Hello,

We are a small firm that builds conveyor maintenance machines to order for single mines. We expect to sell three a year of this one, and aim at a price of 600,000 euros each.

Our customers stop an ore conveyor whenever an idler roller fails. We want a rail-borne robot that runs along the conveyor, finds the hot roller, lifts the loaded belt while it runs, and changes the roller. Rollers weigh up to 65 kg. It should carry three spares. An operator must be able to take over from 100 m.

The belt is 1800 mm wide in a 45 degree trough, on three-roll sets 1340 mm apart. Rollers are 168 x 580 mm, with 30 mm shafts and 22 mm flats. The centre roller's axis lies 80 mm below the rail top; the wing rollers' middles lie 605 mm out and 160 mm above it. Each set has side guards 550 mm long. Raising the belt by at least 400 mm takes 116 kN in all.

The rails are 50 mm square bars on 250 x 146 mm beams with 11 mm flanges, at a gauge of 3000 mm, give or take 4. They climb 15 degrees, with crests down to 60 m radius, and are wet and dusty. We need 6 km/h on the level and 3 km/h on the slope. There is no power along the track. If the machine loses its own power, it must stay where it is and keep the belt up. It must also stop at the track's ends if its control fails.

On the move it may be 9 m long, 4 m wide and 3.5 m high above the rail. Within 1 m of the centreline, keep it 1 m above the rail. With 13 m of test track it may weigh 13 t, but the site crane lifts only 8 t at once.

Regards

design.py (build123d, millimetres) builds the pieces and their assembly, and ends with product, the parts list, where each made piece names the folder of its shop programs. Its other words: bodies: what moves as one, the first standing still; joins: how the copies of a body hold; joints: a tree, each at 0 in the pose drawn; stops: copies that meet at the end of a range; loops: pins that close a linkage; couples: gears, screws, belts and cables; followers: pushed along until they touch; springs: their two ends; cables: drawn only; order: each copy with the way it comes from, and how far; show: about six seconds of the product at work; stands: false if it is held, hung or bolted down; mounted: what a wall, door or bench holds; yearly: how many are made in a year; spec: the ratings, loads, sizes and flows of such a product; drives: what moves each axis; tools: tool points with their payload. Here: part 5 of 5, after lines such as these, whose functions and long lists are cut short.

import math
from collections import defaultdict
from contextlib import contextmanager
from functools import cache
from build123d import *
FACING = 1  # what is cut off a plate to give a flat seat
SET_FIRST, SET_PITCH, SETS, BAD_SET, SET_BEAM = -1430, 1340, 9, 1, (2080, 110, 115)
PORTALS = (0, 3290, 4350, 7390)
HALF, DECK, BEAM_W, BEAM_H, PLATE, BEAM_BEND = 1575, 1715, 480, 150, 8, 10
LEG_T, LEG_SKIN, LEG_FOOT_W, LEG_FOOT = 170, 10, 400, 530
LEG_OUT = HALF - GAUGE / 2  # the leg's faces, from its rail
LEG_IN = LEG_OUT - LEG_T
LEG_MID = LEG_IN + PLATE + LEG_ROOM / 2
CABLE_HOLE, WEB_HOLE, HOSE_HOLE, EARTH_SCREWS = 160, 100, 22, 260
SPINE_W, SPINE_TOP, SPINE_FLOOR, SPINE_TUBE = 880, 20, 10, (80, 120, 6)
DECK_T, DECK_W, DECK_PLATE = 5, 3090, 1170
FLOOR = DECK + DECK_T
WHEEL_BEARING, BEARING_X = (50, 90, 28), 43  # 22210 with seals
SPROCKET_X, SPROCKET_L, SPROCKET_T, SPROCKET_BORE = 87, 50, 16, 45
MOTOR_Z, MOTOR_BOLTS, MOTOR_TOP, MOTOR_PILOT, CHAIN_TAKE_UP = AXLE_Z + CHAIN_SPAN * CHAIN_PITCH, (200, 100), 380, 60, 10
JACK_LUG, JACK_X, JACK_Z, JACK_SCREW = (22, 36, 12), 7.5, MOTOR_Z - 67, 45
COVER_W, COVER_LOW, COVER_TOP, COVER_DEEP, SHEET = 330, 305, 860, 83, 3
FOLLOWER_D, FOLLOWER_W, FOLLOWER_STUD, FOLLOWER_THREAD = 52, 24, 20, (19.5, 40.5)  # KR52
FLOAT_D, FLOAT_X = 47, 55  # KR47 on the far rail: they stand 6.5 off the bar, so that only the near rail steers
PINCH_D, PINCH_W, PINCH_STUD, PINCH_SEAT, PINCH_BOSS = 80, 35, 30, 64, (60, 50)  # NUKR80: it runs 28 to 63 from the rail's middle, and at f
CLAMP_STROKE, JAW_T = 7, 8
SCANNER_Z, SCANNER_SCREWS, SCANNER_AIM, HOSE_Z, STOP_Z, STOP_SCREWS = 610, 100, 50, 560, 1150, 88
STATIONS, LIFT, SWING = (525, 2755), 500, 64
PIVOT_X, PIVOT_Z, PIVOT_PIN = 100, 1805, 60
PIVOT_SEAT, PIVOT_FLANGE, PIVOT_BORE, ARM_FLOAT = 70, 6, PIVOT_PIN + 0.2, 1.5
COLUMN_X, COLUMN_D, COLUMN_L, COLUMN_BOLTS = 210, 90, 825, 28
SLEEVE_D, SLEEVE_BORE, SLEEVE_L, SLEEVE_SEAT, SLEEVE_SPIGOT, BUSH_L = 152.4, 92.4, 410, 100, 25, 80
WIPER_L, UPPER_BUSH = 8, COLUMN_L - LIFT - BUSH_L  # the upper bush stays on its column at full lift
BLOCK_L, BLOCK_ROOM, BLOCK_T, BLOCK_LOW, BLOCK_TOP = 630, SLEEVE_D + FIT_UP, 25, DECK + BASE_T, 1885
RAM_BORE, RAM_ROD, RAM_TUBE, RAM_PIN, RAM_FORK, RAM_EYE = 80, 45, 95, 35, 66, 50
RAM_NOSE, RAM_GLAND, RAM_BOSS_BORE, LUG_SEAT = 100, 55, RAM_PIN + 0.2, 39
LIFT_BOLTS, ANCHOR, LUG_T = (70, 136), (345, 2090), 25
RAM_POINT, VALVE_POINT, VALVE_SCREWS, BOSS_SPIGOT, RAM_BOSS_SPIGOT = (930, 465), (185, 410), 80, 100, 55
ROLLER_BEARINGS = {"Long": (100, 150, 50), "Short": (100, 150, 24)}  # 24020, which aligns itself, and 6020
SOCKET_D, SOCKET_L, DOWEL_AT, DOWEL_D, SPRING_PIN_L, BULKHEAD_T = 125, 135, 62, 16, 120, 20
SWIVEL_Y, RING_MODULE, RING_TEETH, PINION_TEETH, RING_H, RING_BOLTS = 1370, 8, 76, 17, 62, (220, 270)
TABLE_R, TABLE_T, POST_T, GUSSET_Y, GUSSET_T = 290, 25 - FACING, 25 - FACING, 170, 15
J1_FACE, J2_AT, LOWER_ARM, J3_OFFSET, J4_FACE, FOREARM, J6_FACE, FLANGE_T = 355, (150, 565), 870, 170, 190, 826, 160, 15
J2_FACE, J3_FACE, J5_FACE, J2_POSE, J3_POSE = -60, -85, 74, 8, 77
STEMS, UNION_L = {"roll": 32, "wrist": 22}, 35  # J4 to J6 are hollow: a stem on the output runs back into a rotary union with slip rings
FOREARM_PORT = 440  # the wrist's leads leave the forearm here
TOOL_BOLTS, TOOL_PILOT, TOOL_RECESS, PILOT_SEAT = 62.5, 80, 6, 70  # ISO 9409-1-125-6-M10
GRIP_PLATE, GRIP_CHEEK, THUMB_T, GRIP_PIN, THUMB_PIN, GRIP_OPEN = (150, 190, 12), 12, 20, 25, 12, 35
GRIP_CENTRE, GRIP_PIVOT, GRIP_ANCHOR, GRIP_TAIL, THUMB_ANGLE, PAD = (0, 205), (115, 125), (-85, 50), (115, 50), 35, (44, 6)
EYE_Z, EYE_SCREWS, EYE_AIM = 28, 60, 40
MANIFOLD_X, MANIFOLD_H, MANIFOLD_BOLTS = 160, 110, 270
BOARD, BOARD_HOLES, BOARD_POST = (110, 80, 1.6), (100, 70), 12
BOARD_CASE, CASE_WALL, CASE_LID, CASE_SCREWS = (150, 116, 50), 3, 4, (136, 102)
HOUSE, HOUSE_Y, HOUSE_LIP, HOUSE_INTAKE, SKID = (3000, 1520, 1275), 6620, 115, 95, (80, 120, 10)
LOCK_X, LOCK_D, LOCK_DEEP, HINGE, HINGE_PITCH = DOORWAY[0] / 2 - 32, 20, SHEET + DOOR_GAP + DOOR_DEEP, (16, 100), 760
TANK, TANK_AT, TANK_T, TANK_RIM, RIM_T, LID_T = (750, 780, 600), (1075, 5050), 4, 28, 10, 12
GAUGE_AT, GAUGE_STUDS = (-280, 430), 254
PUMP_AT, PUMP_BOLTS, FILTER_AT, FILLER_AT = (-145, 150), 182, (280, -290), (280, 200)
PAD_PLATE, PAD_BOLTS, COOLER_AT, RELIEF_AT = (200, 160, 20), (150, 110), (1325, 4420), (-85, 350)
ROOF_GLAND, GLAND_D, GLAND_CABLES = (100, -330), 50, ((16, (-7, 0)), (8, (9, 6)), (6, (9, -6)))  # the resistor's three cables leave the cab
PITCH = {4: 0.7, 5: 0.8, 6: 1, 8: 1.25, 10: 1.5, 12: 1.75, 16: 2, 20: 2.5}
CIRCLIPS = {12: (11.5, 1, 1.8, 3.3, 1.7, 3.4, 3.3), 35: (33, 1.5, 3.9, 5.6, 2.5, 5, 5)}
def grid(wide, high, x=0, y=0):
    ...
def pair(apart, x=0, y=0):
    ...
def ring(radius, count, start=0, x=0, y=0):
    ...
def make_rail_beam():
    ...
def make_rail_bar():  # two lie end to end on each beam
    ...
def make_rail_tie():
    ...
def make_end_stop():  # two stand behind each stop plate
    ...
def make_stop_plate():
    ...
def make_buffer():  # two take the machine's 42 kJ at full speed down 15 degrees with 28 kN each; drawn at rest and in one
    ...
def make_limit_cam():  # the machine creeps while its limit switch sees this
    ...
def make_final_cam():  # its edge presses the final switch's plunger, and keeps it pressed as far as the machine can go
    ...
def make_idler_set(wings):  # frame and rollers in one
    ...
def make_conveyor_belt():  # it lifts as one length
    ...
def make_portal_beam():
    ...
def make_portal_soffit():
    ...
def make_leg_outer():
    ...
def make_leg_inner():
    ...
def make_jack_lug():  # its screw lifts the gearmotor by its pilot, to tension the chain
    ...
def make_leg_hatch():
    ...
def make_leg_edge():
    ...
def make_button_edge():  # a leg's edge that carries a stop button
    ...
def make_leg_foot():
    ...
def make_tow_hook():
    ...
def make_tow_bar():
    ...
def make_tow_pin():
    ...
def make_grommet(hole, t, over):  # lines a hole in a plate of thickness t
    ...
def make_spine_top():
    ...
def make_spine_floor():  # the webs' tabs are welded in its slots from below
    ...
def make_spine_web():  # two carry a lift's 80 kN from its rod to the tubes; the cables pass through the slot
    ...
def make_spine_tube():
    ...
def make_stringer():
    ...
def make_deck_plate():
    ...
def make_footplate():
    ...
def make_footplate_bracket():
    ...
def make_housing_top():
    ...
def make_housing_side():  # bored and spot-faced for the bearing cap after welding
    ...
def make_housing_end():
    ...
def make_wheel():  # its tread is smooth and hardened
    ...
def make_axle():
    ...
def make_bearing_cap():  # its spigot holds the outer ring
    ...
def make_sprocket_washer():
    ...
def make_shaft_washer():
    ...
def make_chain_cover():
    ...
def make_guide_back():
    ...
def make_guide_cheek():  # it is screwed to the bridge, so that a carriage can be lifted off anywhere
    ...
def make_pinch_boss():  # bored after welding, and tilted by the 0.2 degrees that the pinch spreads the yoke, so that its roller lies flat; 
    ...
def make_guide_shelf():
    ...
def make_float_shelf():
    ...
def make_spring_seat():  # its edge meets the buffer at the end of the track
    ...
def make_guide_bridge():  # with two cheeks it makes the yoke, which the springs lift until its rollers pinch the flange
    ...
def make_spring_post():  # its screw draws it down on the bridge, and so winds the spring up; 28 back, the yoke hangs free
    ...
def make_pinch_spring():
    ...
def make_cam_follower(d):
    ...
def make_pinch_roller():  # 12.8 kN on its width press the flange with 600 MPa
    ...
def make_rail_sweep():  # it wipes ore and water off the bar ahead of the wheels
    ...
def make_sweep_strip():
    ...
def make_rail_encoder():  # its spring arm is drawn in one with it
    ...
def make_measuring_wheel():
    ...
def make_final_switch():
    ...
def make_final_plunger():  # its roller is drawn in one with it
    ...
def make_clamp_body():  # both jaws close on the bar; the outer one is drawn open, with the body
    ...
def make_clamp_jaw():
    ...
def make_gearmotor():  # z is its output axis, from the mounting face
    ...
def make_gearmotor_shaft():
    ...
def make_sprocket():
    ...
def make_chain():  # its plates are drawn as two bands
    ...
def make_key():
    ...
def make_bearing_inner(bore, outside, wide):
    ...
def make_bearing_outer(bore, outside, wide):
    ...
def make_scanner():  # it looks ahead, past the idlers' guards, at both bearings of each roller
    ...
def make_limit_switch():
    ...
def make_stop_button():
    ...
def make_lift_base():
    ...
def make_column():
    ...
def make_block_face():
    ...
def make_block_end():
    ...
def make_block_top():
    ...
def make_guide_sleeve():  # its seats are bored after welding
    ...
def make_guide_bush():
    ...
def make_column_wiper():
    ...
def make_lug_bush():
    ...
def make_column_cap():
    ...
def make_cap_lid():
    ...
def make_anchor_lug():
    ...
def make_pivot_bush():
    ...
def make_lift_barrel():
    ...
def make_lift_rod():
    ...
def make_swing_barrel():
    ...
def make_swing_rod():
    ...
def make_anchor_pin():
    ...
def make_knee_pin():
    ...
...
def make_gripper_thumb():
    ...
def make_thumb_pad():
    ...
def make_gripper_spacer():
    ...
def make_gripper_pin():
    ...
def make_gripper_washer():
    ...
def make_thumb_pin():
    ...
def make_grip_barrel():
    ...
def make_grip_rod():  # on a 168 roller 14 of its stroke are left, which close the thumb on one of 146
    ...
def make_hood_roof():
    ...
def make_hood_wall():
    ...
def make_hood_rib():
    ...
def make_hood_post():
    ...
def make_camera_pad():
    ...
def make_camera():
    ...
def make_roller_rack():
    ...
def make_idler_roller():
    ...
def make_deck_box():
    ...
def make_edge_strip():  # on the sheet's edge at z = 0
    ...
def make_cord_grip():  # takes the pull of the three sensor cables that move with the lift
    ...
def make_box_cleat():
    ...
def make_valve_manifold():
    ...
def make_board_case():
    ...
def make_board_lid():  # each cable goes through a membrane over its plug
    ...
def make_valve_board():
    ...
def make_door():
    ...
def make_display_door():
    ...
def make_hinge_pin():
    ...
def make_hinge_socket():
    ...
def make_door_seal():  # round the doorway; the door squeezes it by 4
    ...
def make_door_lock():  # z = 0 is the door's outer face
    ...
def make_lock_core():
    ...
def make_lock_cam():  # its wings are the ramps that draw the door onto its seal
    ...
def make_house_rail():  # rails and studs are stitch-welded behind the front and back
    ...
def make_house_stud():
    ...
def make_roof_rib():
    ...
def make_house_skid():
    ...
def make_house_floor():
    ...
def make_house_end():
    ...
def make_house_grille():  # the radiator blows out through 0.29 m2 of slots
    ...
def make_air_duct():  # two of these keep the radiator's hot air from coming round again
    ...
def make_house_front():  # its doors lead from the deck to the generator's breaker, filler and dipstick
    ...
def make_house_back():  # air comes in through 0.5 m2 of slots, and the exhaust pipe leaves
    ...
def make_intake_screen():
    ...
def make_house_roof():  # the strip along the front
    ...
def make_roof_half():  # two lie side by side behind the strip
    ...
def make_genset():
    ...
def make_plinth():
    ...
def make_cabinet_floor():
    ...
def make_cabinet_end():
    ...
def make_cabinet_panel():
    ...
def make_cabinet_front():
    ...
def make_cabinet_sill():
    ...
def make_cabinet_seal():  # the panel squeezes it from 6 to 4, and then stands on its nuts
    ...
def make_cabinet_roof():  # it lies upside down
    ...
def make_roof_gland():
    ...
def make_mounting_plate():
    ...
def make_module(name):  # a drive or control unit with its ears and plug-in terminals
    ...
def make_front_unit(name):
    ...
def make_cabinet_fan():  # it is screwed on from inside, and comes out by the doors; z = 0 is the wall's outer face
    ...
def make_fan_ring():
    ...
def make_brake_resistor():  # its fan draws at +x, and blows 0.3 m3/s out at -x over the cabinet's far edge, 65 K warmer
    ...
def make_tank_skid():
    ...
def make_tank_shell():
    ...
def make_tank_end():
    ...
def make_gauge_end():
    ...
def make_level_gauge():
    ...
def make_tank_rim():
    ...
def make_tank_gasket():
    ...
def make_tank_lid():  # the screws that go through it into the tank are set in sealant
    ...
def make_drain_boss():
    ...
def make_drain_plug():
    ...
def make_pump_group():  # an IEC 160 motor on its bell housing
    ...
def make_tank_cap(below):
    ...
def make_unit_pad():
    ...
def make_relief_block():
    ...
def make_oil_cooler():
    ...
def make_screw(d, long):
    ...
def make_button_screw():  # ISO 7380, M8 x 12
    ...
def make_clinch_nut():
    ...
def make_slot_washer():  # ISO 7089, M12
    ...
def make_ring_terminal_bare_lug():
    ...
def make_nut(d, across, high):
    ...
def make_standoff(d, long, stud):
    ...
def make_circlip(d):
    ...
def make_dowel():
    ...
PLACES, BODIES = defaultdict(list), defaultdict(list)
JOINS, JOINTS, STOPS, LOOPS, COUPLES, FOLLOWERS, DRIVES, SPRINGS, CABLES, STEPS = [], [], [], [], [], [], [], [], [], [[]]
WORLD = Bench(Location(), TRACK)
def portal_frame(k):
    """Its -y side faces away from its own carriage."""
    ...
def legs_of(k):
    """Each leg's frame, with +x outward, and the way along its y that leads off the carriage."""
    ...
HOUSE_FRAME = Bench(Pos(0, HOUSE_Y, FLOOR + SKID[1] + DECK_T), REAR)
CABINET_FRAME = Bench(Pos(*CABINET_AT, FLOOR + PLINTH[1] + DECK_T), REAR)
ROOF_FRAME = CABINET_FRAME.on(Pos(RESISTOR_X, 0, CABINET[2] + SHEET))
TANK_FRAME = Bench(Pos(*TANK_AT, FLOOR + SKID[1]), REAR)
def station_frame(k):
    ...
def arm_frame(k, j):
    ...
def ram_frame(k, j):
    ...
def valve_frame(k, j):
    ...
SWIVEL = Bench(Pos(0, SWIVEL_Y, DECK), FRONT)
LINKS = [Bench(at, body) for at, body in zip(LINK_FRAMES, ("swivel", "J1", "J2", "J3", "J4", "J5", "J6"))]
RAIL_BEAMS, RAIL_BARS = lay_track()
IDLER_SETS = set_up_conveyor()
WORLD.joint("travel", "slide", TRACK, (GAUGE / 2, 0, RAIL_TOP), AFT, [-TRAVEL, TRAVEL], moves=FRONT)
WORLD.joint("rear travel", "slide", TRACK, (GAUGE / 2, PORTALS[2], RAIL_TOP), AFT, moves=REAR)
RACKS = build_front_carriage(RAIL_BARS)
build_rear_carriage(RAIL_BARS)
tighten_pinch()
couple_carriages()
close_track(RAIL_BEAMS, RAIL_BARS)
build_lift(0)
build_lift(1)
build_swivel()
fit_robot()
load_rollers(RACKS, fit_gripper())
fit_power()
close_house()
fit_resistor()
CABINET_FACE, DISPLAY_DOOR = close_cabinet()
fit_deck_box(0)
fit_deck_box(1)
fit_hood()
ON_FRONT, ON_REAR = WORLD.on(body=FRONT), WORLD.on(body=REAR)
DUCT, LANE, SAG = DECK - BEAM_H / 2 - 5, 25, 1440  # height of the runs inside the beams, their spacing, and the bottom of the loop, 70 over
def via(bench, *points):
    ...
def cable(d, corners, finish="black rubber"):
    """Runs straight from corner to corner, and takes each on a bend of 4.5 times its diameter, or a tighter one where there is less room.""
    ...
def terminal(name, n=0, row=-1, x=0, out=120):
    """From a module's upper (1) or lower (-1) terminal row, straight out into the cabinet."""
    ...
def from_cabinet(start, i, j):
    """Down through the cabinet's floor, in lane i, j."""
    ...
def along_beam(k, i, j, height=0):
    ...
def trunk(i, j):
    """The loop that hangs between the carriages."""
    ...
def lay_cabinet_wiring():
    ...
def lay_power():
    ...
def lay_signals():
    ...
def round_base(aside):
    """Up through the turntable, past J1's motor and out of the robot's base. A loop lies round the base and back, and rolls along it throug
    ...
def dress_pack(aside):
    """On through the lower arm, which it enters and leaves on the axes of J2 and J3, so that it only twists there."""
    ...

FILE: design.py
def through_wrist(d, aside, finish):
    """A line that ends on each side of the rotary unions of J4, J5 and J6. It goes on from the middle of the flange."""
    back = {size: motor_back(size) - UNION_L for size in STEMS}
    cable(d, via(LINKS[3], (-150, 92, J3_OFFSET + 46 + aside), (-150, 135, J3_OFFSET + 46 + aside), (-60, 135, J3_OFFSET + aside), (-60, 0, J3_OFFSET + aside), (J4_FACE + back["roll"], 0, J3_OFFSET + aside)), finish)
    cable(d, via(LINKS[4], (0, 0, aside), (FOREARM_PORT, 0, aside), (FOREARM_PORT, 100, aside), (660, 190, aside), (FOREARM - 60, 280, aside), (FOREARM, 280, aside), (FOREARM, J5_FACE - back["wrist"], aside)), finish)
    cable(d, via(LINKS[5], (8, J5_FACE, aside), (8, 23, aside)), finish)


def lay_robot_cables():
    from_controller = lambda x, i: from_cabinet(terminal("Robot controller", x=x), i, 0) + trunk(i, 0) + along_beam(1, i, 0)
    cable(12, from_controller(-100, -1) + round_base(34)[:2] + via(LINKS[0], (34, 0, -150), (0, 0, -90), (0, 0, J1_FACE + motor_back("main"))), "orange rubber")
    cable(12, from_controller(-50, 1) + round_base(16) + via(LINKS[1], (-130, -190, 400), (-225, -40, 410), (-170, 170, 420), (150, 230, 400), (150, 230, 478)), "orange rubber")
    cable(16, from_controller(0, 0) + dress_pack(0) + via(LINKS[3], (150, -86, J3_OFFSET)))  # J3 to J6 and the gripper's cameras, to the casing's harness box
    cable(8, via(LINKS[3], (-170, 92, J3_OFFSET + 40), (-170, 130, J3_OFFSET + 40), (-90, 130, 100), (0, 130, 100), (0, 130, 60)), "orange rubber")
    cable(8, via(LINKS[3], (-185, 92, J3_OFFSET + 50), (-185, 150, J3_OFFSET + 50), (-46, 150, J3_OFFSET), (-46, 37, J3_OFFSET), (J4_FACE + motor_back("roll"), 37, J3_OFFSET)), "orange rubber")
    through_wrist(10, 6, "orange rubber")
    for s in (-1, 1):
        cable(5, via(LINKS[6], *[(0, s * y, z) for y, z in ((9, -FLANGE_T), (9, 22), (55, 22), (55, 60), (GRIP_PLATE[1] / 2 + 12, 60), (GRIP_PLATE[1] / 2 + 12, EYE_Z + 13))]), "grey rubber")


def lay_hoses():
    block = (TANK_AT[0] + RELIEF_AT[0], TANK_AT[1] - TANK[1] / 2 - PAD_PLATE[2] - 60, FLOOR + SKID[1] + RELIEF_AT[1])
    x, y, z = block
    cable(22, via(ON_REAR, (x - 58, y, z), (x - 280, y, z), (x - 280, y, 2560), (x - 280, 5200, 2500), (x - 185, 5200, 2500)))  # from the pump
    cable(22, via(ON_REAR, (x + 58, y, z), (x + 130, y, z), (x + 130, COOLER_AT[1], z), (COOLER_AT[0] - 125, COOLER_AT[1], z)))  # to the cooler
    cable(22, via(ON_REAR, (COOLER_AT[0], COOLER_AT[1] + 120, FLOOR + 620), (COOLER_AT[0], COOLER_AT[1] + 120, 2490), (TANK_AT[0] + FILTER_AT[0], TANK_AT[1] + FILTER_AT[1] - 45, 2490)))  # and back to the tank
    for k, i in ((0, 0), (1, 1)):
        way = via(ON_REAR, (x + 30 * k - 15, y, z - 75), (x + 30 * k - 15, y, FLOOR + 40), (x + 30 * k - 15, PORTALS[2] - 330, FLOOR + 40), (700 + 30 * k, PORTALS[2] - 400, SAG)) + via(ON_FRONT, (LANE * i, PORTALS[1] + 25 * (1 - k), SAG))
        way += along_beam(1, 0, 1, -0.5) + along_beam(0, 0, -1, -0.5) if k == 0 else []
        cable(20, way + via(portal_frame(k), (-LANE * i, -25 * (1 - k), DECK + 170), (0, -175, DECK + 170), (MANIFOLD_X - 25, -175, DECK + 70), (MANIFOLD_X - 25, -115, DECK + 70)), "red rubber")
        frame, lift = portal_frame(k), station_frame(k).on(body=f"lift {k + 1}")
        port = lambda dx, dz: via(frame, (MANIFOLD_X + dx, 115, DECK + dz), (MANIFOLD_X + dx, 255, DECK + dz))
        cable(14, port(-32, 55) + via(frame, (-400, 255, DECK + 90), (-300, 255, DECK + 330)) + via(lift, (-20, -270, 2385), (-20, -56, 2385)))
        for j, s in enumerate((1, -1)):
            valve, ram = valve_frame(k, j), ram_frame(k, j)
            cable(14, port(20 * s + 8, 30) + via(frame, (s * 330, 255, DECK + 30), (s * 620, 190, DECK + 30), (s * 620, 190, DECK + 170), (s * 270, 285, DECK + 170)) + via(valve, (-17 * s, -130, 20), (-17 * s, -56, 20)))
            for port_x, aside in ((120, -6), (550, 6)):  # round the cheek's back edge, which stays clear of the deck, and down inside the arm
                over = 115 + aside
                back = via(valve, (s * aside, 62, 20), (s * aside, over, 20)) + via(arm_frame(k, j), *[(u, VALVE_POINT[1] + over, s * w) for u, w in ((10, 240), (10, 130), (130, 130))])
                cable(10, back + via(ram, (126 + aside, 0, s * 90), (port_x, -130, s * 90), (port_x, -130, 0), (port_x, -68, 0)))
    hatch = PORTALS[2] + DECK_PLATE + LANE
    for k in range(4):
        for (leg, end), s in zip(legs_of(k), (1, -1)):
            face, lane = -end * (LEG_FOOT_W / 2 + 50), 20 * k - 50 + 5 * s
            start = (via(portal_frame(0), (MANIFOLD_X - 45, (22 - 12 * k) * s, DECK + 30), (40 + 20 * k, (50 - 30 * k) * s, DECK + 30), (40 + 20 * k, (50 - 30 * k) * s, DUCT)) + via(ON_FRONT, (75 + 5 * s, 150, DUCT), (75 + 5 * s, PORTALS[1], DUCT)) * k if k < 2 else
                     via(ON_REAR, (x - 35, y + lane, z - 75), (x - 35, y + lane, FLOOR + 12), (630 + lane, y + lane, FLOOR + 12), (630 + lane, hatch + lane, FLOOR + 12), (lane - 30, hatch + lane, FLOOR + 40), (lane - 30, hatch + lane, DUCT), (lane - 30, PORTALS[k] + 60 * s, DUCT)))
            cable(8, start + via(leg, (LEG_MID, -28 * end, DUCT - 35), (LEG_MID, -28 * end, 1400), (LEG_MID - 40, -110 * end, 1200), (LEG_MID - 40, -110 * end, HOSE_Z + 80), (LEG_MID + 10, 0, HOSE_Z),
                                 (LEG_IN - 30, 0, HOSE_Z), (LEG_IN - 30, face, HOSE_Z), (-50, face, HOSE_Z), (-50, face, 505)))
    cable(10, via(ON_REAR, (x + 42, y, z - 75), (x + 42, y, FLOOR + 40), (x + 42, PORTALS[2] - 330, FLOOR + 40), (757, PORTALS[2] - 400, SAG)) + via(ON_FRONT, (LANE, PORTALS[1] - 1.8 * LANE, SAG))
          + along_beam(1, 1, -1.8, -0.5) + along_beam(0, 1, 1.8, -0.5) + via(portal_frame(0), (LANE, 1.8 * LANE, DECK + 45), (MANIFOLD_X - 45, 67, DECK + 45)))  # to the front clamps' tee
    cable(8, via(portal_frame(1), (MANIFOLD_X - 45, 0, DECK + 30), (62, 0, DECK + 30), (62, 0, DUCT)) + dress_pack(-16) + via(LINKS[3], (134, -86, J3_OFFSET)))  # the gripper's
    through_wrist(8, -6, "black rubber")
    cable(8, via(LINKS[6], (0, 0, -FLANGE_T)) + via(LINKS[6].on(body="grip ram"), (0, 0, GRIP_ANCHOR[1] - 18)))


lay_cabinet_wiring()
lay_power()
lay_signals()
lay_robot_cables()
lay_hoses()


# ---------------------------------------------------------------- parts list

S355, S235, RED, KHAKI, STONE = "structural steel S355", "mild steel S235", "#e0664f paint", "#9a9484 paint", "#b3a392 paint"
GREY, WHITE, DARK, YELLOW = "#bdbdba paint", "#e4e3e0 paint", "#4b4e50 paint", "#d9d21c paint"
MADE = [
    (S355, "#6e4630 paint", "Rail bar, Rail tie, End stop, Stop plate"),
    (S235, "#6e4630 paint", "Limit cam, Final cam"),
    (S235, RED, "Portal beam, Roller rack, Box cleat, Deck plate, Footplate, Footplate bracket, Leg hatch"),
    (S355, RED, "Portal soffit, Leg outer, Leg inner, Leg edge, Button edge, Leg foot, Jack lug, Tow hook, Tow bar, Tow pin, Spine top, Ring seat, Spine floor, Spine tube, Spine web, Pedestal back, Pedestal cheek, Motor mount, Stringer"),
    (S355, STONE, "Housing top, Housing side, Housing end, Guide back, Guide cheek, Pinch boss, Guide bridge, Guide shelf, Float shelf, Spring seat"),
    (S235, STONE, "Chain cover"),
    ("alloy steel 42CrMo4", "blackened steel", "Wheel, Axle, Pivot pin, Anchor pin, Knee pin, Gripper pin, Thumb pin"),  # from quenched and tempered bar
    (S355, "zinc steel", "Bearing cap, Sprocket washer, Shaft washer, Pivot cap, Spindle washer, Roller spacer, Spring post, Sweep strip, Gripper spacer, Gripper washer, Gripper pilot, Gripper thumb, Elbow, Long spindle, Short spindle, Long roller, Short roller"),
    ("steel C45", "chrome", "Column"),
    (S355, "#85898b paint", "Lift base, Block face, Block end, Block top, Guide sleeve, Anchor lug, Turntable, Robot post, Post gusset, Gripper plate, Gripper cheek, House skid, Plinth, Tank skid, Unit pad"),
    (S235, "#b9bdc0 paint", "Column cap, Cap lid"),
    (S355, KHAKI, "Rear cheek, Front cheek, Arm top, Pivot boss, Knee side, Knee back, Knee belly, Knee bulkhead, Knee socket, Ram boss"),
    ("TPU", "#c58b45 plastic", "Long lagging, Short lagging"),
    ("rubber NBR", "black rubber", "Thumb pad, Cheek pad, Tank gasket, Rail sweep"),
    ("aluminium 5052-H32", GREY, "Hood roof, Hood wall"),
    ("aluminium 6061-T6", GREY, "Hood rib, Hood post, Camera pad"),
    (S235, "#838585 paint", "Front box"),
    (S235, DARK, "Rear box, Intake screen"),
    (S235, "#a9adb3 paint", "Fan ring"),
    (S235, WHITE, "House floor, House end, House grille, Air duct, House front, House back, House roof, Roof half, House rail, House stud, Roof rib, Door, Display door, Cabinet floor, Cabinet end, Cabinet front, Cabinet panel, Cabinet sill, Cabinet roof, Mounting plate, Tank shell, Tank end, Gauge end, Tank rim, Tank lid"),
    (S355, WHITE, "Drain boss"),
    ("FR4", "green plastic", "Valve board"),
    (S355, KHAKI, "Rear flange, Front flange"),
]
PIECES = {name: {"folder": "deck_box" if name.endswith(" box") else name.lower().replace(" ", "_"), "material": material, "finish": finish} for material, finish, names in MADE for name in names.split(", ")}


def buy(sold_as, finish, threads=None, material="steel", **kilograms):
    """The parts of one bought unit, each with its mass."""
    for name, kg in kilograms.items():
        name = name.replace("_", " ")
        PIECES[name] = {"bought": sold_as, "material": material, "finish": finish.get(name, finish[""]) if isinstance(finish, dict) else finish, "grams": round(1000 * kg, 1), **({"threads": threads[name]} if threads and name in threads else {})}


def thread(d, places, start, end, male=False, pitch=None):
    return [{"male": male, "d": d, "pitch": pitch or PITCH[d], "from": [x, y, start], "to": [x, y, end]} for x, y in places]


ON_AXIS = [(0, 0)]
SHAFT_END = SPROCKET_X - LEG_OUT + LEG_SKIN + SPROCKET_L - 1
ROBOT = "six-axis industrial robot, 80 kg at 2050 reach, for wall mounting, complete with braked 400 V servo motors, absolute encoders, cycloidal reducers and rotary unions in the wrist"
buy("universal beam 250 x 146 x 37 kg/m in S355, 6.5 m", "#6e4630 paint", Rail_beam=241)
buy("sealed spherical roller bearing BS2-2210-2RS, 50 x 90 x 28", "steel", Wheel_bearing_inner=0.3, Wheel_bearing_outer=0.4)
buy("sealed spherical roller bearing 24020-2RS, 100 x 150 x 50", "steel", Roller_bearing_inner=1.4, Roller_bearing_outer=1.8)
buy("sealed ball bearing 6020-2RS C3, 100 x 150 x 24", "steel", Tip_bearing_inner=0.55, Tip_bearing_outer=0.75)
buy("servo gearmotor 400 V 7.5 kW 3000 rpm, bevel gearbox 18.8:1, 430 N m, with spring brake and resolver", {"": DARK, "Gearmotor shaft": "steel"},
    {"Gearmotor": thread(12, grid(*MOTOR_BOLTS), 0, -24), "Gearmotor shaft": thread(10, ON_AXIS, SHAFT_END, SHAFT_END - 24)}, Gearmotor=37, Gearmotor_shaft=2.5)
buy("sprocket 16B-1, 18 teeth, bore 45 with keyway", "steel", Sprocket=2.7)
buy("roller chain 16B-1, simplex, 46 pitches", "blackened steel", Chain=3.2)
buy("parallel key DIN 6885 A 14 x 9 x 45", "steel", Key=0.041)
buy("cam follower KR52, stud M20 x 1.5", "steel", {"Cam follower": thread(20, ON_AXIS, *FOLLOWER_THREAD, True, 1.5)}, Cam_follower=0.46)
buy("cam follower KR47, stud M20 x 1.5", "steel", {"Small follower": thread(20, ON_AXIS, *FOLLOWER_THREAD, True, 1.5)}, Small_follower=0.39)
buy("roller cam follower NUKR80 with a cylindrical tread, 80 x 35, stud M30 x 1.5", "steel", {"Pinch roller": thread(PINCH_STUD, ON_AXIS, 31, 63, True, 1.5)}, Pinch_roller=1.65)
buy("thin hexagon nut ISO 8675 M30 x 1.5", "zinc steel", {"Pinch nut": thread(PINCH_STUD, ON_AXIS, 0, 15, pitch=1.5)}, Pinch_nut=0.11)
buy("die spring ISO 10243, heavy load, 63 x 38, free length 152, 458 N/mm", "#7d746a paint", material="spring steel", Pinch_spring=1.3)
buy("hydraulic crane buffer, stroke 800, 22 kJ with at most 30 kN, front flange", DARK, Buffer=32)
buy("hydraulic cylinder with floating serrated rail clamp jaws for a 50 mm bar, 30 kN, closed by its springs, open from 110 bar, for 210 bar", {"": "#7d746a paint", "Clamp jaw": "steel"}, Clamp_body=17, Clamp_jaw=0.4)
buy("hexagon standoff M8 x 80, male-female", "zinc steel", {"Cover standoff": thread(8, ON_AXIS, 0, -10, True) + thread(8, ON_AXIS, 80, 62.4)}, Cover_standoff=0.09)
buy("hexagon standoff M4 x 12, male-female", "brass", {"Board standoff": thread(4, ON_AXIS, 0, -10, True) + thread(4, ON_AXIS, 12, 3.2)}, "brass", Board_standoff=0.004)
buy("thermal network camera 6 W, powered over its data cable, field of view 60 degrees, in an angled housing, IP67", DARK, material="aluminium", Scanner=0.7)
buy("inductive safety switch 24 V, range 40 mm, two channels, IP67", DARK, material="aluminium", Limit_switch=0.6)
buy("roller-plunger limit switch with two direct-opening NC contacts, 24 V, stroke 8, IP67, on a foot", {"": DARK, "Final plunger": "steel"}, material="zinc", Final_switch=0.8, Final_plunger=0.07)
buy("safety encoder 24 V 2 W with a measuring wheel of 200 circumference, on a spring arm that presses it with 20 N, IP67", {"": DARK, "Measuring wheel": "black plastic"}, material="aluminium", Rail_encoder=0.6, Measuring_wheel=0.12)
buy("stereo camera 24 V 4 W with lamp, powered over its data cable, IP67", DARK, material="aluminium", Tool_camera=0.12)
buy("dome network camera 24 V 5 W, powered over its data cable, IP67", DARK, material="aluminium", Camera=0.4)
buy("flange-mounted emergency stop box, IP66, two NC contacts", "yellow plastic", material="PC", Stop_button=0.2)
buy("hydraulic cylinder 80/45 x 500, front flange, 200 bar, with load-holding valve and stroke sensor", {"": DARK, "Lift rod": "chrome"}, {"Lift rod": thread(20, ON_AXIS, 0, 40)}, Lift_barrel=24, Lift_rod=9.5)
buy("hydraulic cylinder 80/45 x 377, cushioned, with a fork and an adjustable eye with a maintenance-free bearing for 35 mm pins, 200 bar, with hose-burst valves and stroke sensor", {"": "#2e3131 paint", "Swing rod": "chrome"}, Swing_barrel=19, Swing_rod=9.5)
buy("hydraulic cylinder 25/16 x 60, eye and fork, 160 bar", {"": DARK, "Grip rod": "chrome"}, Grip_barrel=0.7, Grip_rod=0.3)
buy("double counterbalance valve G1/2, 210 bar", "zinc steel", Holding_valve=2.6)
buy(f"self-lubricating bush of graphite-plugged bronze, {COLUMN_D} x {SLEEVE_SEAT} x {BUSH_L}", "bronze", material="bronze", Guide_bush=0.92)
buy(f"self-lubricating flanged bush of graphite-plugged bronze, {PIVOT_PIN} x {PIVOT_SEAT} x {BLOCK_T + PIVOT_FLANGE}", "bronze", material="bronze", Pivot_bush=0.36)
buy(f"maintenance-free steel-backed PTFE bush, {RAM_PIN} x {LUG_SEAT} x {LUG_T}", "bronze", Lug_bush=0.045)
buy(f"polyurethane rod wiper in a steel case, {COLUMN_D} x {SLEEVE_SEAT} x {WIPER_L}", "black rubber", material="rubber", Column_wiper=0.03)
buy("valve manifold, five solenoid valves 24 V 20 W, 210 bar, with flow regulators, a 140 bar reducing valve and pilot check on the gripper's section, and a separate tee without a valve for the clamp line", DARK, {"Valve manifold": thread(4, grid(*BOARD_HOLES[::-1]), MANIFOLD_H, MANIFOLD_H - 10)}, Valve_manifold=16)
buy("die-cast box 150 x 116 x 54, IP66, with gasket and membrane cable entries", "#9da1a3 paint", {"Board case": thread(4, grid(*CASE_SCREWS), BOARD_CASE[2], BOARD_CASE[2] - 10)}, "aluminium", Board_case=0.37, Board_lid=0.18)
buy("sealed four-point slewing ring 624 x 390 x 62, external gear m8, 76 induction-hardened teeth, for 28 kN rated and 56 kN peak", "blackened steel", {"Ring gear": thread(16, ring(RING_BOLTS[1], 8, 22.5), RING_H, RING_H - 28)}, Ring_inner=27, Ring_gear=39)
buy("servo gearmotor 400 V 3 kW, planetary gearbox 160:1, 1370 N m, 2800 peak, with spring brake, encoder and hardened pinion m8, 17 teeth", {"": DARK, "Swivel pinion": "steel"}, Swivel_motor=58, Swivel_pinion=12)

buy(ROBOT, {"": YELLOW, "Robot flange": "steel"}, {"Robot flange": thread(10, ring(TOOL_BOLTS, 6), 0, -FLANGE_T)}, "cast iron and aluminium", Robot_base=105, Robot_turret=90, Robot_lower_arm=62, Robot_casing=32, Robot_forearm=18, Robot_wrist=4.5, Robot_flange=2.4)
buy(ROBOT, YELLOW, Main_stator=24, Elbow_stator=11, Roll_stator=3.8, Wrist_stator=2.4, Roll_union=0.6, Wrist_union=0.4)
buy(ROBOT, "steel", Main_rotor=8, Main_reducer=22, Main_output=30, Elbow_rotor=4, Elbow_reducer=9, Elbow_output=12, Roll_rotor=1.2, Roll_reducer=2.8, Roll_output=4, Wrist_rotor=0.8, Wrist_reducer=1.6, Wrist_output=2.2)
buy("diesel generator set 50 kVA 400 V, open frame, with remote start, main breaker, earth-leakage relay, fuel base, radiator, fan guard and silencer", "#39506b paint", Genset=820)
buy("motor pump group: IEC 160 motor 400 V 11 kW, gear pump 26 cm3, 160 bar, with flange gasket", "#9da1a3 paint", Pump_group=110)
buy("tank-top return filter 100 l/min, with flange gasket", WHITE, material="aluminium", Return_filter=2.5)
buy("filler breather 80 mm, with dipstick and flange gasket", WHITE, material="aluminium", Filler=0.6)
buy("pump block with relief valve 160 bar, check valve, unloading valve, gauge, hand pump, and for the clamps a 1 litre accumulator, a pressure switch and a 3/2 valve 24 V 20 W that drains them at rest", DARK, Relief_block=20)
buy("oil level gauge, centres 254, with sealed hollow studs M10", "#9da1a3 paint", {"Level gauge": thread(10, [(0, y) for y, _ in pair(GAUGE_STUDS)], 0, -16, True)}, "aluminium", Level_gauge=0.4)
buy("braking resistor 25 kW, 60 kW peak, 9 ohm, with fan 400 V 250 W and thermal switch, in a weatherproof case", WHITE, Brake_resistor=50)
buy("brass cable gland M50 x 1.5 with an insert for three cables, and locknut, IP68", "zinc steel", {"Roof gland": thread(GLAND_D, ON_AXIS, 0, -10, True, 1.5), "Gland nut": thread(GLAND_D, ON_AXIS, 0, 5, pitch=1.5)}, "brass", Roof_gland=0.35, Gland_nut=0.04)
buy("air-blast oil cooler with fan 24 V 120 W, on a foot", GREY, material="aluminium", Oil_cooler=24)
buy("air-to-air cabinet heat exchanger 80 W/K with fan 24 V 60 W and flange gasket", "#a9adb3 paint", material="aluminium", Cabinet_fan=9)
for unit_name, sold_as, kg in (("Servo_drive", "twin servo drive 400 V, 2 x 18 A, 36 A peak, with DC link terminals, brake outputs and safe torque off", 10), ("Robot_controller", "robot controller 400 V 12 kVA, six axes, with vision input and its own braking resistor, panel mount", 45),
                               ("Contactor", "contactor 400 V 80 A, coil 24 V", 1.4), ("Isolator", "enclosed main switch and circuit breaker 400 V 80 A, with padlockable handle, IP65", 2.5), ("Power_supply", "power supply 400 V to 24 V 40 A, with charger and fuses", 3),
                               ("PLC", "PLC 24 V with fieldbus, fused relay outputs, tilt sensor and data logger", 1.8), ("Safety_controller", "safety controller 24 V, dual channel, with speed monitor", 0.9), ("Radio", "radio remote receiver 24 V with safe stop, video link and two powered camera ports", 0.8), ("Battery", "lead battery module 24 V 24 Ah, fused, with keyed plug", 17),
                               ("Breakers", "bank of circuit breakers 400 V: five of 40 A, one of 20 A, and motor protectors set to 21 A and 0.7 A", 3), ("Vision_computer", "fanless vision computer 24 V 60 W, with four powered camera ports and fieldbus", 2.5), ("Earth_bar", "earth bar with ten terminals", 0.5),
                               ("Brake_chopper", "brake chopper 750 V, 25 kW, 65 kW peak", 6), ("Display", "touch display 24 V 12 W, IP65", 1.8), ("Beacon", "flashing beacon with sounder 24 V 6 W, 105 dB, IP66", 0.5)):
    buy(sold_as, "dark grey plastic", material="steel", **{unit_name: kg})
buy("conveyor idler roller 168 x 580, shaft 30", "#55595b paint", Idler_roller=40)
buy("three-roll troughing idler set, 45 degrees, for an 1800 belt", "#a9692f paint", Idler_set=190, Open_idler_set=150)
buy("steel-cord conveyor belt 1800 x 20, 12 m", "black rubber", material="rubber", Conveyor_belt=540)
for worked_on in ("Idler roller", "Idler set", "Open idler set", "Conveyor belt"):
    PIECES[worked_on]["prop"] = True
for panel in (DECK_T, PLATE, SPINE_TOP, TABLE_T + FACING):
    buy(f"open rubber grommet for a {CABLE_HOLE} hole in {panel} mm plate", "black rubber", material="rubber", **{f"Grommet_{panel}": 0.08})
buy(f"open rubber grommet for a {HOSE_HOLE} hole in {PLATE} mm plate", "black rubber", material="rubber", Hose_grommet=0.006)
buy("weld-on hinge 16 x 100 with stainless pin", WHITE, Hinge_pin=0.085, Hinge_socket=0.05)
buy("quarter-turn lock M20 x 1.5 for a square key, with friction O-ring, IP65", "black plastic", {"Door lock": thread(LOCK_D, ON_AXIS, 0, -18, True, 1.5), "Lock core": thread(6, ON_AXIS, -LOCK_DEEP - 3.8, 6.2 - LOCK_DEEP)}, "zinc", Door_lock=0.035, Lock_core=0.028)
buy("ramped cam 45 for a quarter-turn lock", "zinc steel", Lock_cam=0.04)
buy("self-adhesive hollow EPDM door seal 12 x 27", "black rubber", material="rubber", Door_seal=0.45)
buy("split cord grip for three 6 mm cables", "black plastic", material="PP", Cord_grip=0.2)
buy("rubber edge strip for 2 mm sheet, 400 long", "black rubber", material="rubber", Edge_strip=0.04)
buy("self-adhesive closed-cell EPDM foam tape 12 x 6", "black rubber", material="foam", Cabinet_seal=0.06)
buy("drain plug M16 with bonded seal", "zinc steel", {"Drain plug": thread(16, ON_AXIS, 0, -16, True)}, Drain_plug=0.045)
buy("bare ring terminal 16 mm2, M8", "zinc steel", material="copper", Earth_lug=0.005)
buy(f"slotted spring pin ISO 8752 {DOWEL_D} x {SPRING_PIN_L}, heavy duty", "blackened steel", material="spring steel", Spring_pin=0.11)
PIECES.update({name: {"bought": size} for name, size in (("Dowel", "ISO2338 10x20"), ("Follower nut", "ISO4035 M20x1.5"), ("Lock nut", "ISO4035 M20x1.5"), ("Gauge nut", "ISO4032 M10"), ("Button screw", "ISO7380 M8x12"), ("Clinch nut", "CLINCH M6"), ("Slot washer", "ISO7089 M12"))})
for (clip_d, (clip_groove, clip_t, *_)), clip_slot, clip_grams in zip(CIRCLIPS.items(), (1.1, 1.6), (0.5, 4.1)):
    buy(f"shaft circlip DIN 471 {clip_d} x {clip_t}, groove {clip_groove} x {clip_slot}", "blackened steel", material="spring steel", **{f"Circlip_{clip_d}": clip_grams / 1000})
    PIECES[f"Circlip {clip_d}"]["flexible"] = True
PIECES.update({name: {"bought": "ISO4762 " + name.split()[1]} for name in PLACES if name.startswith("Screw")})  # class 10.9, set with thread locker
buy(f"socket cap screw M8 x {JACK_SCREW}, threaded up to its head, class 10.9", "blackened steel", {f"Screw M8x{JACK_SCREW}": thread(8, ON_AXIS, 0, -JACK_SCREW, True)}, **{f"Screw_M8x{JACK_SCREW}": 0.022})  # the chains' jack screws


def copies(name, piece):
    return [place * piece for place in PLACES[name]]


if __name__ == "__main__":
    assembly = Compound(children=[
        *copies("Rail beam", make_rail_beam()),  # Rail beam
        *copies("Rail bar", make_rail_bar()),  # Rail bar
        *copies("Rail tie", make_rail_tie()),  # Rail tie
        *copies("Limit cam", make_limit_cam()),  # Limit cam
        *copies("Final cam", make_final_cam()),  # Final cam
        *copies("Idler set", make_idler_set((-1, 1))),  # Idler set
        *copies("Open idler set", make_idler_set((-1,))),  # Open idler set
        *copies("Conveyor belt", make_conveyor_belt()),  # Conveyor belt
        *copies("Portal beam", make_portal_beam()),  # Portal beam
        *copies("Portal soffit", make_portal_soffit()),  # Portal soffit
        *copies("Leg outer", make_leg_outer()),  # Leg outer
        *copies("Leg edge", make_leg_edge()),  # Leg edge
        *copies("Button edge", make_button_edge()),  # Button edge
        *copies("Leg foot", make_leg_foot()),  # Leg foot
        *copies("Leg inner", make_leg_inner()),  # Leg inner
        *copies("Jack lug", make_jack_lug()),  # Jack lug
        *copies("Tow hook", make_tow_hook()),  # Tow hook
        *copies("Spine floor", make_spine_floor()),  # Spine floor
        *copies("Spine tube", make_spine_tube()),  # Spine tube
        *copies("Spine top", make_spine_top()),  # Spine top
        *copies("Spine web", make_spine_web()),  # Spine web
        *copies("Ring seat", make_ring_seat()),  # Ring seat
        *copies("Pedestal back", make_pedestal_back()),  # Pedestal back
        *copies("Pedestal cheek", make_pedestal_cheek()),  # Pedestal cheek
        *copies("Roller rack", make_roller_rack()),  # Roller rack
        *copies("Box cleat", make_box_cleat()),  # Box cleat
        *copies("Wheel", make_wheel()),  # Wheel
        *copies("Gearmotor", make_gearmotor()),  # Gearmotor
        *copies("Gearmotor shaft", make_gearmotor_shaft()),  # Gearmotor shaft
        *copies("Slot washer", make_slot_washer()),  # Slot washer
        *copies("Leg hatch", make_leg_hatch()),  # Leg hatch
        *copies("Button screw", make_button_screw()),  # Button screw
        *copies("Housing top", make_housing_top()),  # Housing top
        *copies("Housing side", make_housing_side()),  # Housing side
        *copies("Housing end", make_housing_end()),  # Housing end
        *copies("Axle", make_axle()),  # Axle
        *copies("Wheel bearing inner", make_bearing_inner(*WHEEL_BEARING)),  # Wheel bearing inner
        *copies("Wheel bearing outer", make_bearing_outer(*WHEEL_BEARING)),  # Wheel bearing outer
        *copies("Bearing cap", make_bearing_cap()),  # Bearing cap
        *copies("Key", make_key()),  # Key
        *copies("Sprocket", make_sprocket()),  # Sprocket
        *copies("Sprocket washer", make_sprocket_washer()),  # Sprocket washer
        *copies("Chain", make_chain()),  # Chain
        *copies("Cover standoff", make_standoff(8, COVER_DEEP - SHEET, 10)),  # Cover standoff
        *copies("Chain cover", make_chain_cover()),  # Chain cover
        *copies("Guide back", make_guide_back()),  # Guide back
        *copies("Guide shelf", make_guide_shelf()),  # Guide shelf
        *copies("Spring seat", make_spring_seat()),  # Spring seat
        *copies("Spring post", make_spring_post()),  # Spring post
        *copies("Cam follower", make_cam_follower(FOLLOWER_D)),  # Cam follower
        *copies("Follower nut", make_nut(20, 30, 10)),  # Follower nut
        *copies("Pinch spring", make_pinch_spring()),  # Pinch spring
        *copies("Guide bridge", make_guide_bridge()),  # Guide bridge
        *copies("Guide cheek", make_guide_cheek()),  # Guide cheek
        *copies("Pinch boss", make_pinch_boss()),  # Pinch boss
        *copies("Pinch roller", make_pinch_roller()),  # Pinch roller
        *copies("Pinch nut", make_nut(PINCH_STUD, 46, 15)),  # Pinch nut
        *copies("Rail sweep", make_rail_sweep()),  # Rail sweep
        *copies("Sweep strip", make_sweep_strip()),  # Sweep strip
        *copies("Final switch", make_final_switch()),  # Final switch
        *copies("Final plunger", make_final_plunger()),  # Final plunger
        *copies("Rail encoder", make_rail_encoder()),  # Rail encoder
        *copies("Measuring wheel", make_measuring_wheel()),  # Measuring wheel
        *copies("Shaft washer", make_shaft_washer()),  # Shaft washer
        *copies("Clamp body", make_clamp_body()),  # Clamp body
        *copies("Clamp jaw", make_clamp_jaw()),  # Clamp jaw
        *copies("Hose grommet", make_grommet(HOSE_HOLE, PLATE, 1.5)),  # Hose grommet
        *copies("Scanner", make_scanner()),  # Scanner
        *copies("Stop button", make_stop_button()),  # Stop button
        *copies("Float shelf", make_float_shelf()),  # Float shelf
        *copies("Small follower", make_cam_follower(FLOAT_D)),  # Small follower
        *copies("Stringer", make_stringer()),  # Stringer
        *copies("Deck plate", make_deck_plate()),  # Deck plate
        *copies("Footplate bracket", make_footplate_bracket()),  # Footplate bracket
        *copies("Footplate", make_footplate()),  # Footplate
        *copies("House skid", make_house_skid()),  # House skid
        *copies("House floor", make_house_floor()),  # House floor
        *copies("House end", make_house_end()),  # House end
        *copies("Clinch nut", make_clinch_nut()),  # Clinch nut
        *copies("House grille", make_house_grille()),  # House grille
        *copies("Air duct", make_air_duct()),  # Air duct
        *copies("Intake screen", make_intake_screen()),  # Intake screen
        *copies("Roof rib", make_roof_rib()),  # Roof rib
        *copies("House roof", make_house_roof()),  # House roof
        *copies("Roof half", make_roof_half()),  # Roof half
        *copies("Plinth", make_plinth()),  # Plinth
        *copies("Cabinet floor", make_cabinet_floor()),  # Cabinet floor
        *copies("Cabinet end", make_cabinet_end()),  # Cabinet end
        *copies("Fan ring", make_fan_ring()),  # Fan ring
        *copies("Mounting plate", make_mounting_plate()),  # Mounting plate
        *copies("Cabinet roof", make_cabinet_roof()),  # Cabinet roof
        *copies("Cabinet sill", make_cabinet_sill()),  # Cabinet sill
        *copies("Cabinet seal", make_cabinet_seal()),  # Cabinet seal
        *copies("Cabinet fan", make_cabinet_fan()),  # Cabinet fan
        *copies("Tank skid", make_tank_skid()),  # Tank skid
        *copies("Tank shell", make_tank_shell()),  # Tank shell
        *copies("Gauge end", make_gauge_end()),  # Gauge end
        *copies("Tank end", make_tank_end()),  # Tank end
        *copies("Tank rim", make_tank_rim()),  # Tank rim
        *copies("Unit pad", make_unit_pad()),  # Unit pad
        *copies("Drain boss", make_drain_boss()),  # Drain boss
        *copies("Drain plug", make_drain_plug()),  # Drain plug
        *copies("Level gauge", make_level_gauge()),  # Level gauge
        *copies("Gauge nut", make_nut(10, 16, 8.4)),  # Gauge nut
        *copies("Limit switch", make_limit_switch()),  # Limit switch
        *copies("Tow pin", make_tow_pin()),  # Tow pin
        *copies("Tow bar", make_tow_bar()),  # Tow bar
        *copies("Stop plate", make_stop_plate()),  # Stop plate
        *copies("End stop", make_end_stop()),  # End stop
        *copies("Buffer", make_buffer()),  # Buffer
        *copies("Lift base", make_lift_base()),  # Lift base
        *copies("Column", make_column()),  # Column
        *copies("Block top", make_block_top()),  # Block top
        *copies("Guide sleeve", make_guide_sleeve()),  # Guide sleeve
        *copies("Block face", make_block_face()),  # Block face
        *copies("Block end", make_block_end()),  # Block end
        *copies("Anchor lug", make_anchor_lug()),  # Anchor lug
        *copies("Guide bush", make_guide_bush()),  # Guide bush
        *copies("Column wiper", make_column_wiper()),  # Column wiper
        *copies("Lug bush", make_lug_bush()),  # Lug bush
        *copies("Pivot bush", make_pivot_bush()),  # Pivot bush
        *copies("Lift barrel", make_lift_barrel()),  # Lift barrel
        *copies("Lift rod", make_lift_rod()),  # Lift rod
        *copies("Column cap", make_column_cap()),  # Column cap
        *copies("Cap lid", make_cap_lid()),  # Cap lid
        *copies("Swing barrel", make_swing_barrel()),  # Swing barrel
        *copies("Swing rod", make_swing_rod()),  # Swing rod
        *copies("Anchor pin", make_anchor_pin()),  # Anchor pin
        *copies("Circlip 35", make_circlip(35)),  # Circlip 35
        *copies("Knee side", make_knee_side()),  # Knee side
        *copies("Ram boss", make_ram_boss()),  # Ram boss
        *copies("Knee socket", make_knee_socket()),  # Knee socket
        *copies("Knee bulkhead", make_knee_bulkhead()),  # Knee bulkhead
        *copies("Knee back", make_knee_back()),  # Knee back
        *copies("Knee belly", make_knee_belly()),  # Knee belly
        *copies("Rear cheek", make_rear_cheek()),  # Rear cheek
        *copies("Pivot boss", make_pivot_boss()),  # Pivot boss
        *copies("Front cheek", make_front_cheek()),  # Front cheek
        *copies("Rear flange", make_rear_flange()),  # Rear flange
        *copies("Front flange", make_front_flange()),  # Front flange
        *copies("Arm top", make_arm_top()),  # Arm top
        *copies("Pivot pin", make_pivot_pin()),  # Pivot pin
        *copies("Pivot cap", make_pivot_cap()),  # Pivot cap
        *copies("Knee pin", make_knee_pin()),  # Knee pin
        *copies("Elbow", make_elbow()),  # Elbow
        *copies("Long spindle", make_long_spindle()),  # Long spindle
        *copies("Short spindle", make_short_spindle()),  # Short spindle
        *copies("Roller spacer", make_roller_spacer()),  # Roller spacer
        *copies("Short roller", make_short_roller()),  # Short roller
        *copies("Short lagging", make_short_lagging()),  # Short lagging
        *copies("Tip bearing inner", make_bearing_inner(*ROLLER_BEARINGS["Short"])),  # Tip bearing inner
        *copies("Tip bearing outer", make_bearing_outer(*ROLLER_BEARINGS["Short"])),  # Tip bearing outer
        *copies("Roller bearing inner", make_bearing_inner(*ROLLER_BEARINGS["Long"])),  # Roller bearing inner
        *copies("Roller bearing outer", make_bearing_outer(*ROLLER_BEARINGS["Long"])),  # Roller bearing outer
        *copies("Long roller", make_long_roller()),  # Long roller
        *copies("Long lagging", make_long_lagging()),  # Long lagging
        *copies("Spring pin", make_spring_pin()),  # Spring pin
        *copies("Spindle washer", make_spindle_washer()),  # Spindle washer
        *copies("Holding valve", make_holding_valve()),  # Holding valve
        *copies("Grommet 20", make_grommet(CABLE_HOLE, SPINE_TOP, 4)),  # Grommet 20
        *copies("Dowel", make_dowel()),  # Dowel
        *copies("Ring inner", make_ring_inner()),  # Ring inner
        *copies("Ring gear", make_ring_gear()),  # Ring gear
        *copies("Turntable", make_turntable()),  # Turntable
        *copies("Robot post", make_robot_post()),  # Robot post
        *copies("Post gusset", make_post_gusset()),  # Post gusset
        *copies("Grommet 25", make_grommet(CABLE_HOLE, TABLE_T + FACING, 4)),  # Grommet 25
        *copies("Motor mount", make_motor_mount()),  # Motor mount
        *copies("Swivel motor", make_swivel_motor()),  # Swivel motor
        *copies("Swivel pinion", make_swivel_pinion()),  # Swivel pinion
        *copies("Robot base", make_robot_base()),  # Robot base
        *copies("Robot turret", make_robot_turret()),  # Robot turret
        *copies("Robot lower arm", make_robot_lower_arm()),  # Robot lower arm
        *copies("Robot casing", make_robot_casing()),  # Robot casing
        *copies("Robot forearm", make_robot_forearm()),  # Robot forearm
        *copies("Robot wrist", make_robot_wrist()),  # Robot wrist
        *copies("Robot flange", make_robot_flange()),  # Robot flange
        *copies("Main stator", make_servo_stator("main")),  # Main stator
        *copies("Main rotor", make_servo_rotor("main")),  # Main rotor
        *copies("Main reducer", make_reducer_case("main")),  # Main reducer
        *copies("Main output", make_reducer_output("main")),  # Main output
        *copies("Elbow stator", make_servo_stator("elbow")),  # Elbow stator
        *copies("Elbow rotor", make_servo_rotor("elbow")),  # Elbow rotor
        *copies("Elbow reducer", make_reducer_case("elbow")),  # Elbow reducer
        *copies("Elbow output", make_reducer_output("elbow")),  # Elbow output
        *copies("Roll stator", make_servo_stator("roll")),  # Roll stator
        *copies("Roll rotor", make_servo_rotor("roll")),  # Roll rotor
        *copies("Roll reducer", make_reducer_case("roll")),  # Roll reducer
        *copies("Roll output", make_reducer_output("roll")),  # Roll output
        *copies("Roll union", make_rotary_union("roll")),  # Roll union
        *copies("Wrist stator", make_servo_stator("wrist")),  # Wrist stator
        *copies("Wrist rotor", make_servo_rotor("wrist")),  # Wrist rotor
        *copies("Wrist reducer", make_reducer_case("wrist")),  # Wrist reducer
        *copies("Wrist output", make_reducer_output("wrist")),  # Wrist output
        *copies("Wrist union", make_rotary_union("wrist")),  # Wrist union
        *copies("Gripper plate", make_gripper_plate()),  # Gripper plate
        *copies("Gripper cheek", make_gripper_cheek()),  # Gripper cheek
        *copies("Gripper pilot", make_gripper_pilot()),  # Gripper pilot
        *copies("Cheek pad", make_cheek_pad()),  # Cheek pad
        *copies("Tool camera", make_tool_camera()),  # Tool camera
        *copies("Gripper thumb", make_gripper_thumb()),  # Gripper thumb
        *copies("Thumb pad", make_thumb_pad()),  # Thumb pad
        *copies("Grip barrel", make_grip_barrel()),  # Grip barrel
        *copies("Grip rod", make_grip_rod()),  # Grip rod
        *copies("Thumb pin", make_thumb_pin()),  # Thumb pin
        *copies("Circlip 12", make_circlip(12)),  # Circlip 12
        *copies("Gripper spacer", make_gripper_spacer()),  # Gripper spacer
        *copies("Gripper pin", make_gripper_pin()),  # Gripper pin
        *copies("Gripper washer", make_gripper_washer()),  # Gripper washer
        *copies("Idler roller", make_idler_roller()),  # Idler roller
        *copies("Grommet 5", make_grommet(CABLE_HOLE, DECK_T, 4)),  # Grommet 5
        *copies("Grommet 8", make_grommet(CABLE_HOLE, PLATE, 4)),  # Grommet 8
        *copies("Earth lug", make_ring_terminal_bare_lug()),  # Earth lug
        *copies("Genset", make_genset()),  # Genset
        *copies("Servo drive", make_module("Servo drive")),  # Servo drive
        *copies("Robot controller", make_module("Robot controller")),  # Robot controller
        *copies("Contactor", make_module("Contactor")),  # Contactor
        *copies("Brake chopper", make_module("Brake chopper")),  # Brake chopper
        *copies("Power supply", make_module("Power supply")),  # Power supply
        *copies("PLC", make_module("PLC")),  # PLC
        *copies("Safety controller", make_module("Safety controller")),  # Safety controller
        *copies("Radio", make_module("Radio")),  # Radio
        *copies("Vision computer", make_module("Vision computer")),  # Vision computer
        *copies("Battery", make_module("Battery")),  # Battery
        *copies("Breakers", make_module("Breakers")),  # Breakers
        *copies("Earth bar", make_module("Earth bar")),  # Earth bar
        *copies("Tank gasket", make_tank_gasket()),  # Tank gasket
        *copies("Tank lid", make_tank_lid()),  # Tank lid
        *copies("Pump group", make_pump_group()),  # Pump group
        *copies("Return filter", make_tank_cap(300)),  # Return filter
        *copies("Filler", make_tank_cap(60)),  # Filler
        *copies("Relief block", make_relief_block()),  # Relief block
        *copies("Oil cooler", make_oil_cooler()),  # Oil cooler
        *copies("Brake resistor", make_brake_resistor()),  # Brake resistor
        *copies("Roof gland", make_roof_gland()),  # Roof gland
        *copies("Gland nut", make_nut(GLAND_D, 60, 5)),  # Gland nut
        *copies("House front", make_house_front()),  # House front
        *copies("House rail", make_house_rail()),  # House rail
        *copies("House stud", make_house_stud()),  # House stud
        *copies("Door seal", make_door_seal()),  # Door seal
        *copies("Door", make_door()),  # Door
        *copies("Door lock", make_door_lock()),  # Door lock
        *copies("Lock core", make_lock_core()),  # Lock core
        *copies("Lock nut", make_nut(20, 30, 10)),  # Lock nut
        *copies("Hinge pin", make_hinge_pin()),  # Hinge pin
        *copies("Hinge socket", make_hinge_socket()),  # Hinge socket
        *copies("Lock cam", make_lock_cam()),  # Lock cam
        *copies("House back", make_house_back()),  # House back
        *copies("Cabinet front", make_cabinet_front()),  # Cabinet front
        *copies("Isolator", make_front_unit("Isolator")),  # Isolator
        *copies("Beacon", make_front_unit("Beacon")),  # Beacon
        *copies("Display door", make_display_door()),  # Display door
        *copies("Display", make_front_unit("Display")),  # Display
        *copies("Cabinet panel", make_cabinet_panel()),  # Cabinet panel
        *copies("Valve manifold", make_valve_manifold()),  # Valve manifold
        *copies("Board case", make_board_case()),  # Board case
        *copies("Board standoff", make_standoff(4, BOARD_POST, 10)),  # Board standoff
        *copies("Valve board", make_valve_board()),  # Valve board
        *copies("Board lid", make_board_lid()),  # Board lid
        *copies("Cord grip", make_cord_grip()),  # Cord grip
        *copies("Front box", make_deck_box()),  # Front box
        *copies("Edge strip", make_edge_strip()),  # Edge strip
        *copies("Rear box", make_deck_box()),  # Rear box
        *copies("Hood roof", make_hood_roof()),  # Hood roof
        *copies("Hood rib", make_hood_rib()),  # Hood rib
        *copies("Hood wall", make_hood_wall()),  # Hood wall
        *copies("Hood post", make_hood_post()),  # Hood post
        *copies("Camera pad", make_camera_pad()),  # Camera pad
        *copies("Camera", make_camera()),  # Camera
        *copies("Screw M4x8", make_screw(4, 8)),  # Screw M4x8
        *copies("Screw M4x10", make_screw(4, 10)),  # Screw M4x10
        *copies("Screw M5x10", make_screw(5, 10)),  # Screw M5x10
        *copies("Screw M5x12", make_screw(5, 12)),  # Screw M5x12
        *copies("Screw M6x10", make_screw(6, 10)),  # Screw M6x10
        *copies("Screw M6x12", make_screw(6, 12)),  # Screw M6x12
        *copies("Screw M6x16", make_screw(6, 16)),  # Screw M6x16
        *copies("Screw M6x20", make_screw(6, 20)),  # Screw M6x20
        *copies("Screw M8x12", make_screw(8, 12)),  # Screw M8x12
        *copies("Screw M8x16", make_screw(8, 16)),  # Screw M8x16
        *copies("Screw M8x20", make_screw(8, 20)),  # Screw M8x20
        *copies("Screw M8x25", make_screw(8, 25)),  # Screw M8x25
        *copies("Screw M8x30", make_screw(8, 30)),  # Screw M8x30
        *copies("Screw M8x45", make_screw(8, 45)),  # Screw M8x45
        *copies("Screw M8x55", make_screw(8, 55)),  # Screw M8x55
        *copies("Screw M8x65", make_screw(8, 65)),  # Screw M8x65
        *copies("Screw M10x25", make_screw(10, 25)),  # Screw M10x25
        *copies("Screw M10x30", make_screw(10, 30)),  # Screw M10x30
        *copies("Screw M10x90", make_screw(10, 90)),  # Screw M10x90
        *copies("Screw M12x20", make_screw(12, 20)),  # Screw M12x20
        *copies("Screw M12x30", make_screw(12, 30)),  # Screw M12x30
        *copies("Screw M12x40", make_screw(12, 40)),  # Screw M12x40
        *copies("Screw M16x40", make_screw(16, 40)),  # Screw M16x40

        *copies("Screw M16x45", make_screw(16, 45)),  # Screw M16x45
        *copies("Screw M16x50", make_screw(16, 50)),  # Screw M16x50
        *copies("Screw M16x55", make_screw(16, 55)),  # Screw M16x55
        *copies("Screw M16x200", make_screw(16, 200)),  # Screw M16x200
        *copies("Screw M20x45", make_screw(20, 45)),  # Screw M20x45
        *copies("Screw M20x55", make_screw(20, 55)),  # Screw M20x55
        *copies("Screw M20x60", make_screw(20, 60)),  # Screw M20x60
    ])


def arm_pose(*angles, **more):
    return {**{f"J{k}": angle for k, angle in enumerate(angles, 1)}, **more}


def all_of(joint, count, value):
    return {f"{joint} {n}": value for n in range(1, count + 1)}


CLEAR_OF_DECK, RAISED, TUCKED = arm_pose(0, -20, -20, 0, 60, 0, swivel=0), arm_pose(-10, 70, -35, 35, 115, -5, swivel=-15), arm_pose(20, 125, -80, 70, 115, -5, swivel=-20)
POISED, SEATED = arm_pose(-90, 48.1, -69.3, -90, 90, 18.8), arm_pose(-90, 47.5, -73, -90, 90, 14.5)  # 80 over the brackets' slots, and in them
AT_WORK, BELT_GAP = SET_FIRST + BAD_SET * SET_PITCH + J6_FACE + FLANGE_T + GRIP_CENTRE[1] - SWIVEL_Y, 35  # the lifts rise so far before their rollers meet the belt
SHOW = [{"move": move, "seconds": seconds} for move, seconds in (
    (CLEAR_OF_DECK, 0.3), (RAISED, 0.35), (TUCKED, 0.3), (arm_pose(35, 120, -100, 20, 110, 50, swivel=60), 0.45),  # stow the robot under the hood
    ({"travel": AT_WORK}, 0.9),  # run to the bad idler set
    (TUCKED | all_of("clamp", 8, CLAMP_STROKE), 0.45), (RAISED, 0.3), (CLEAR_OF_DECK, 0.35),  # lock to the rails, and bring the robot out
    (all_of("swing", 4, SWING), 0.7), (all_of("lift", 2, BELT_GAP), 0.1), (all_of("lift", 2, LIFT) | {"belt": LIFT - BELT_GAP}, 0.6),  # close the arms under the belt, and lift it
    (arm_pose(-60, -10, -32, -68, 112, 2), 0.5), (arm_pose(-74.8, 50.2, -73.9, -76.6, 97.2, 17.2), 0.6),  # reach in under the belt's edge
    (POISED, 0.4), (SEATED, 0.4), (SEATED | {"grip": GRIP_OPEN}, 0.3))]  # lower the new wing roller into its slots, and let go

product = {
    "name": "Idler-changing robot",
    "yearly": 3,
    "pieces": PIECES,
    "bodies": dict(BODIES),
    "joins": JOINS,
    "joints": JOINTS,
    "stops": STOPS,
    "loops": LOOPS,
    "couples": COUPLES,
    "followers": FOLLOWERS,
    "springs": SPRINGS,
    "drives": DRIVES,
    "tools": [{"on": "Gripper plate-1", "at": LINKS[6].point((0, 0, GRIP_CENTRE[1])), "payload_kg": 65}],
    "cables": CABLES,
    "order": STEPS[0],
    "show": SHOW,
    "stands": False,
    "mounted": RAIL_BEAMS + IDLER_SETS,
    "spec": {"grams": 11400000, "volts": 400, "watts": 40000,
             "loads": [{"joint": f"lift {n}", "newtons": 58000} for n in (1, 2)]},  # the loaded belt, under a tension of 360 kN
}
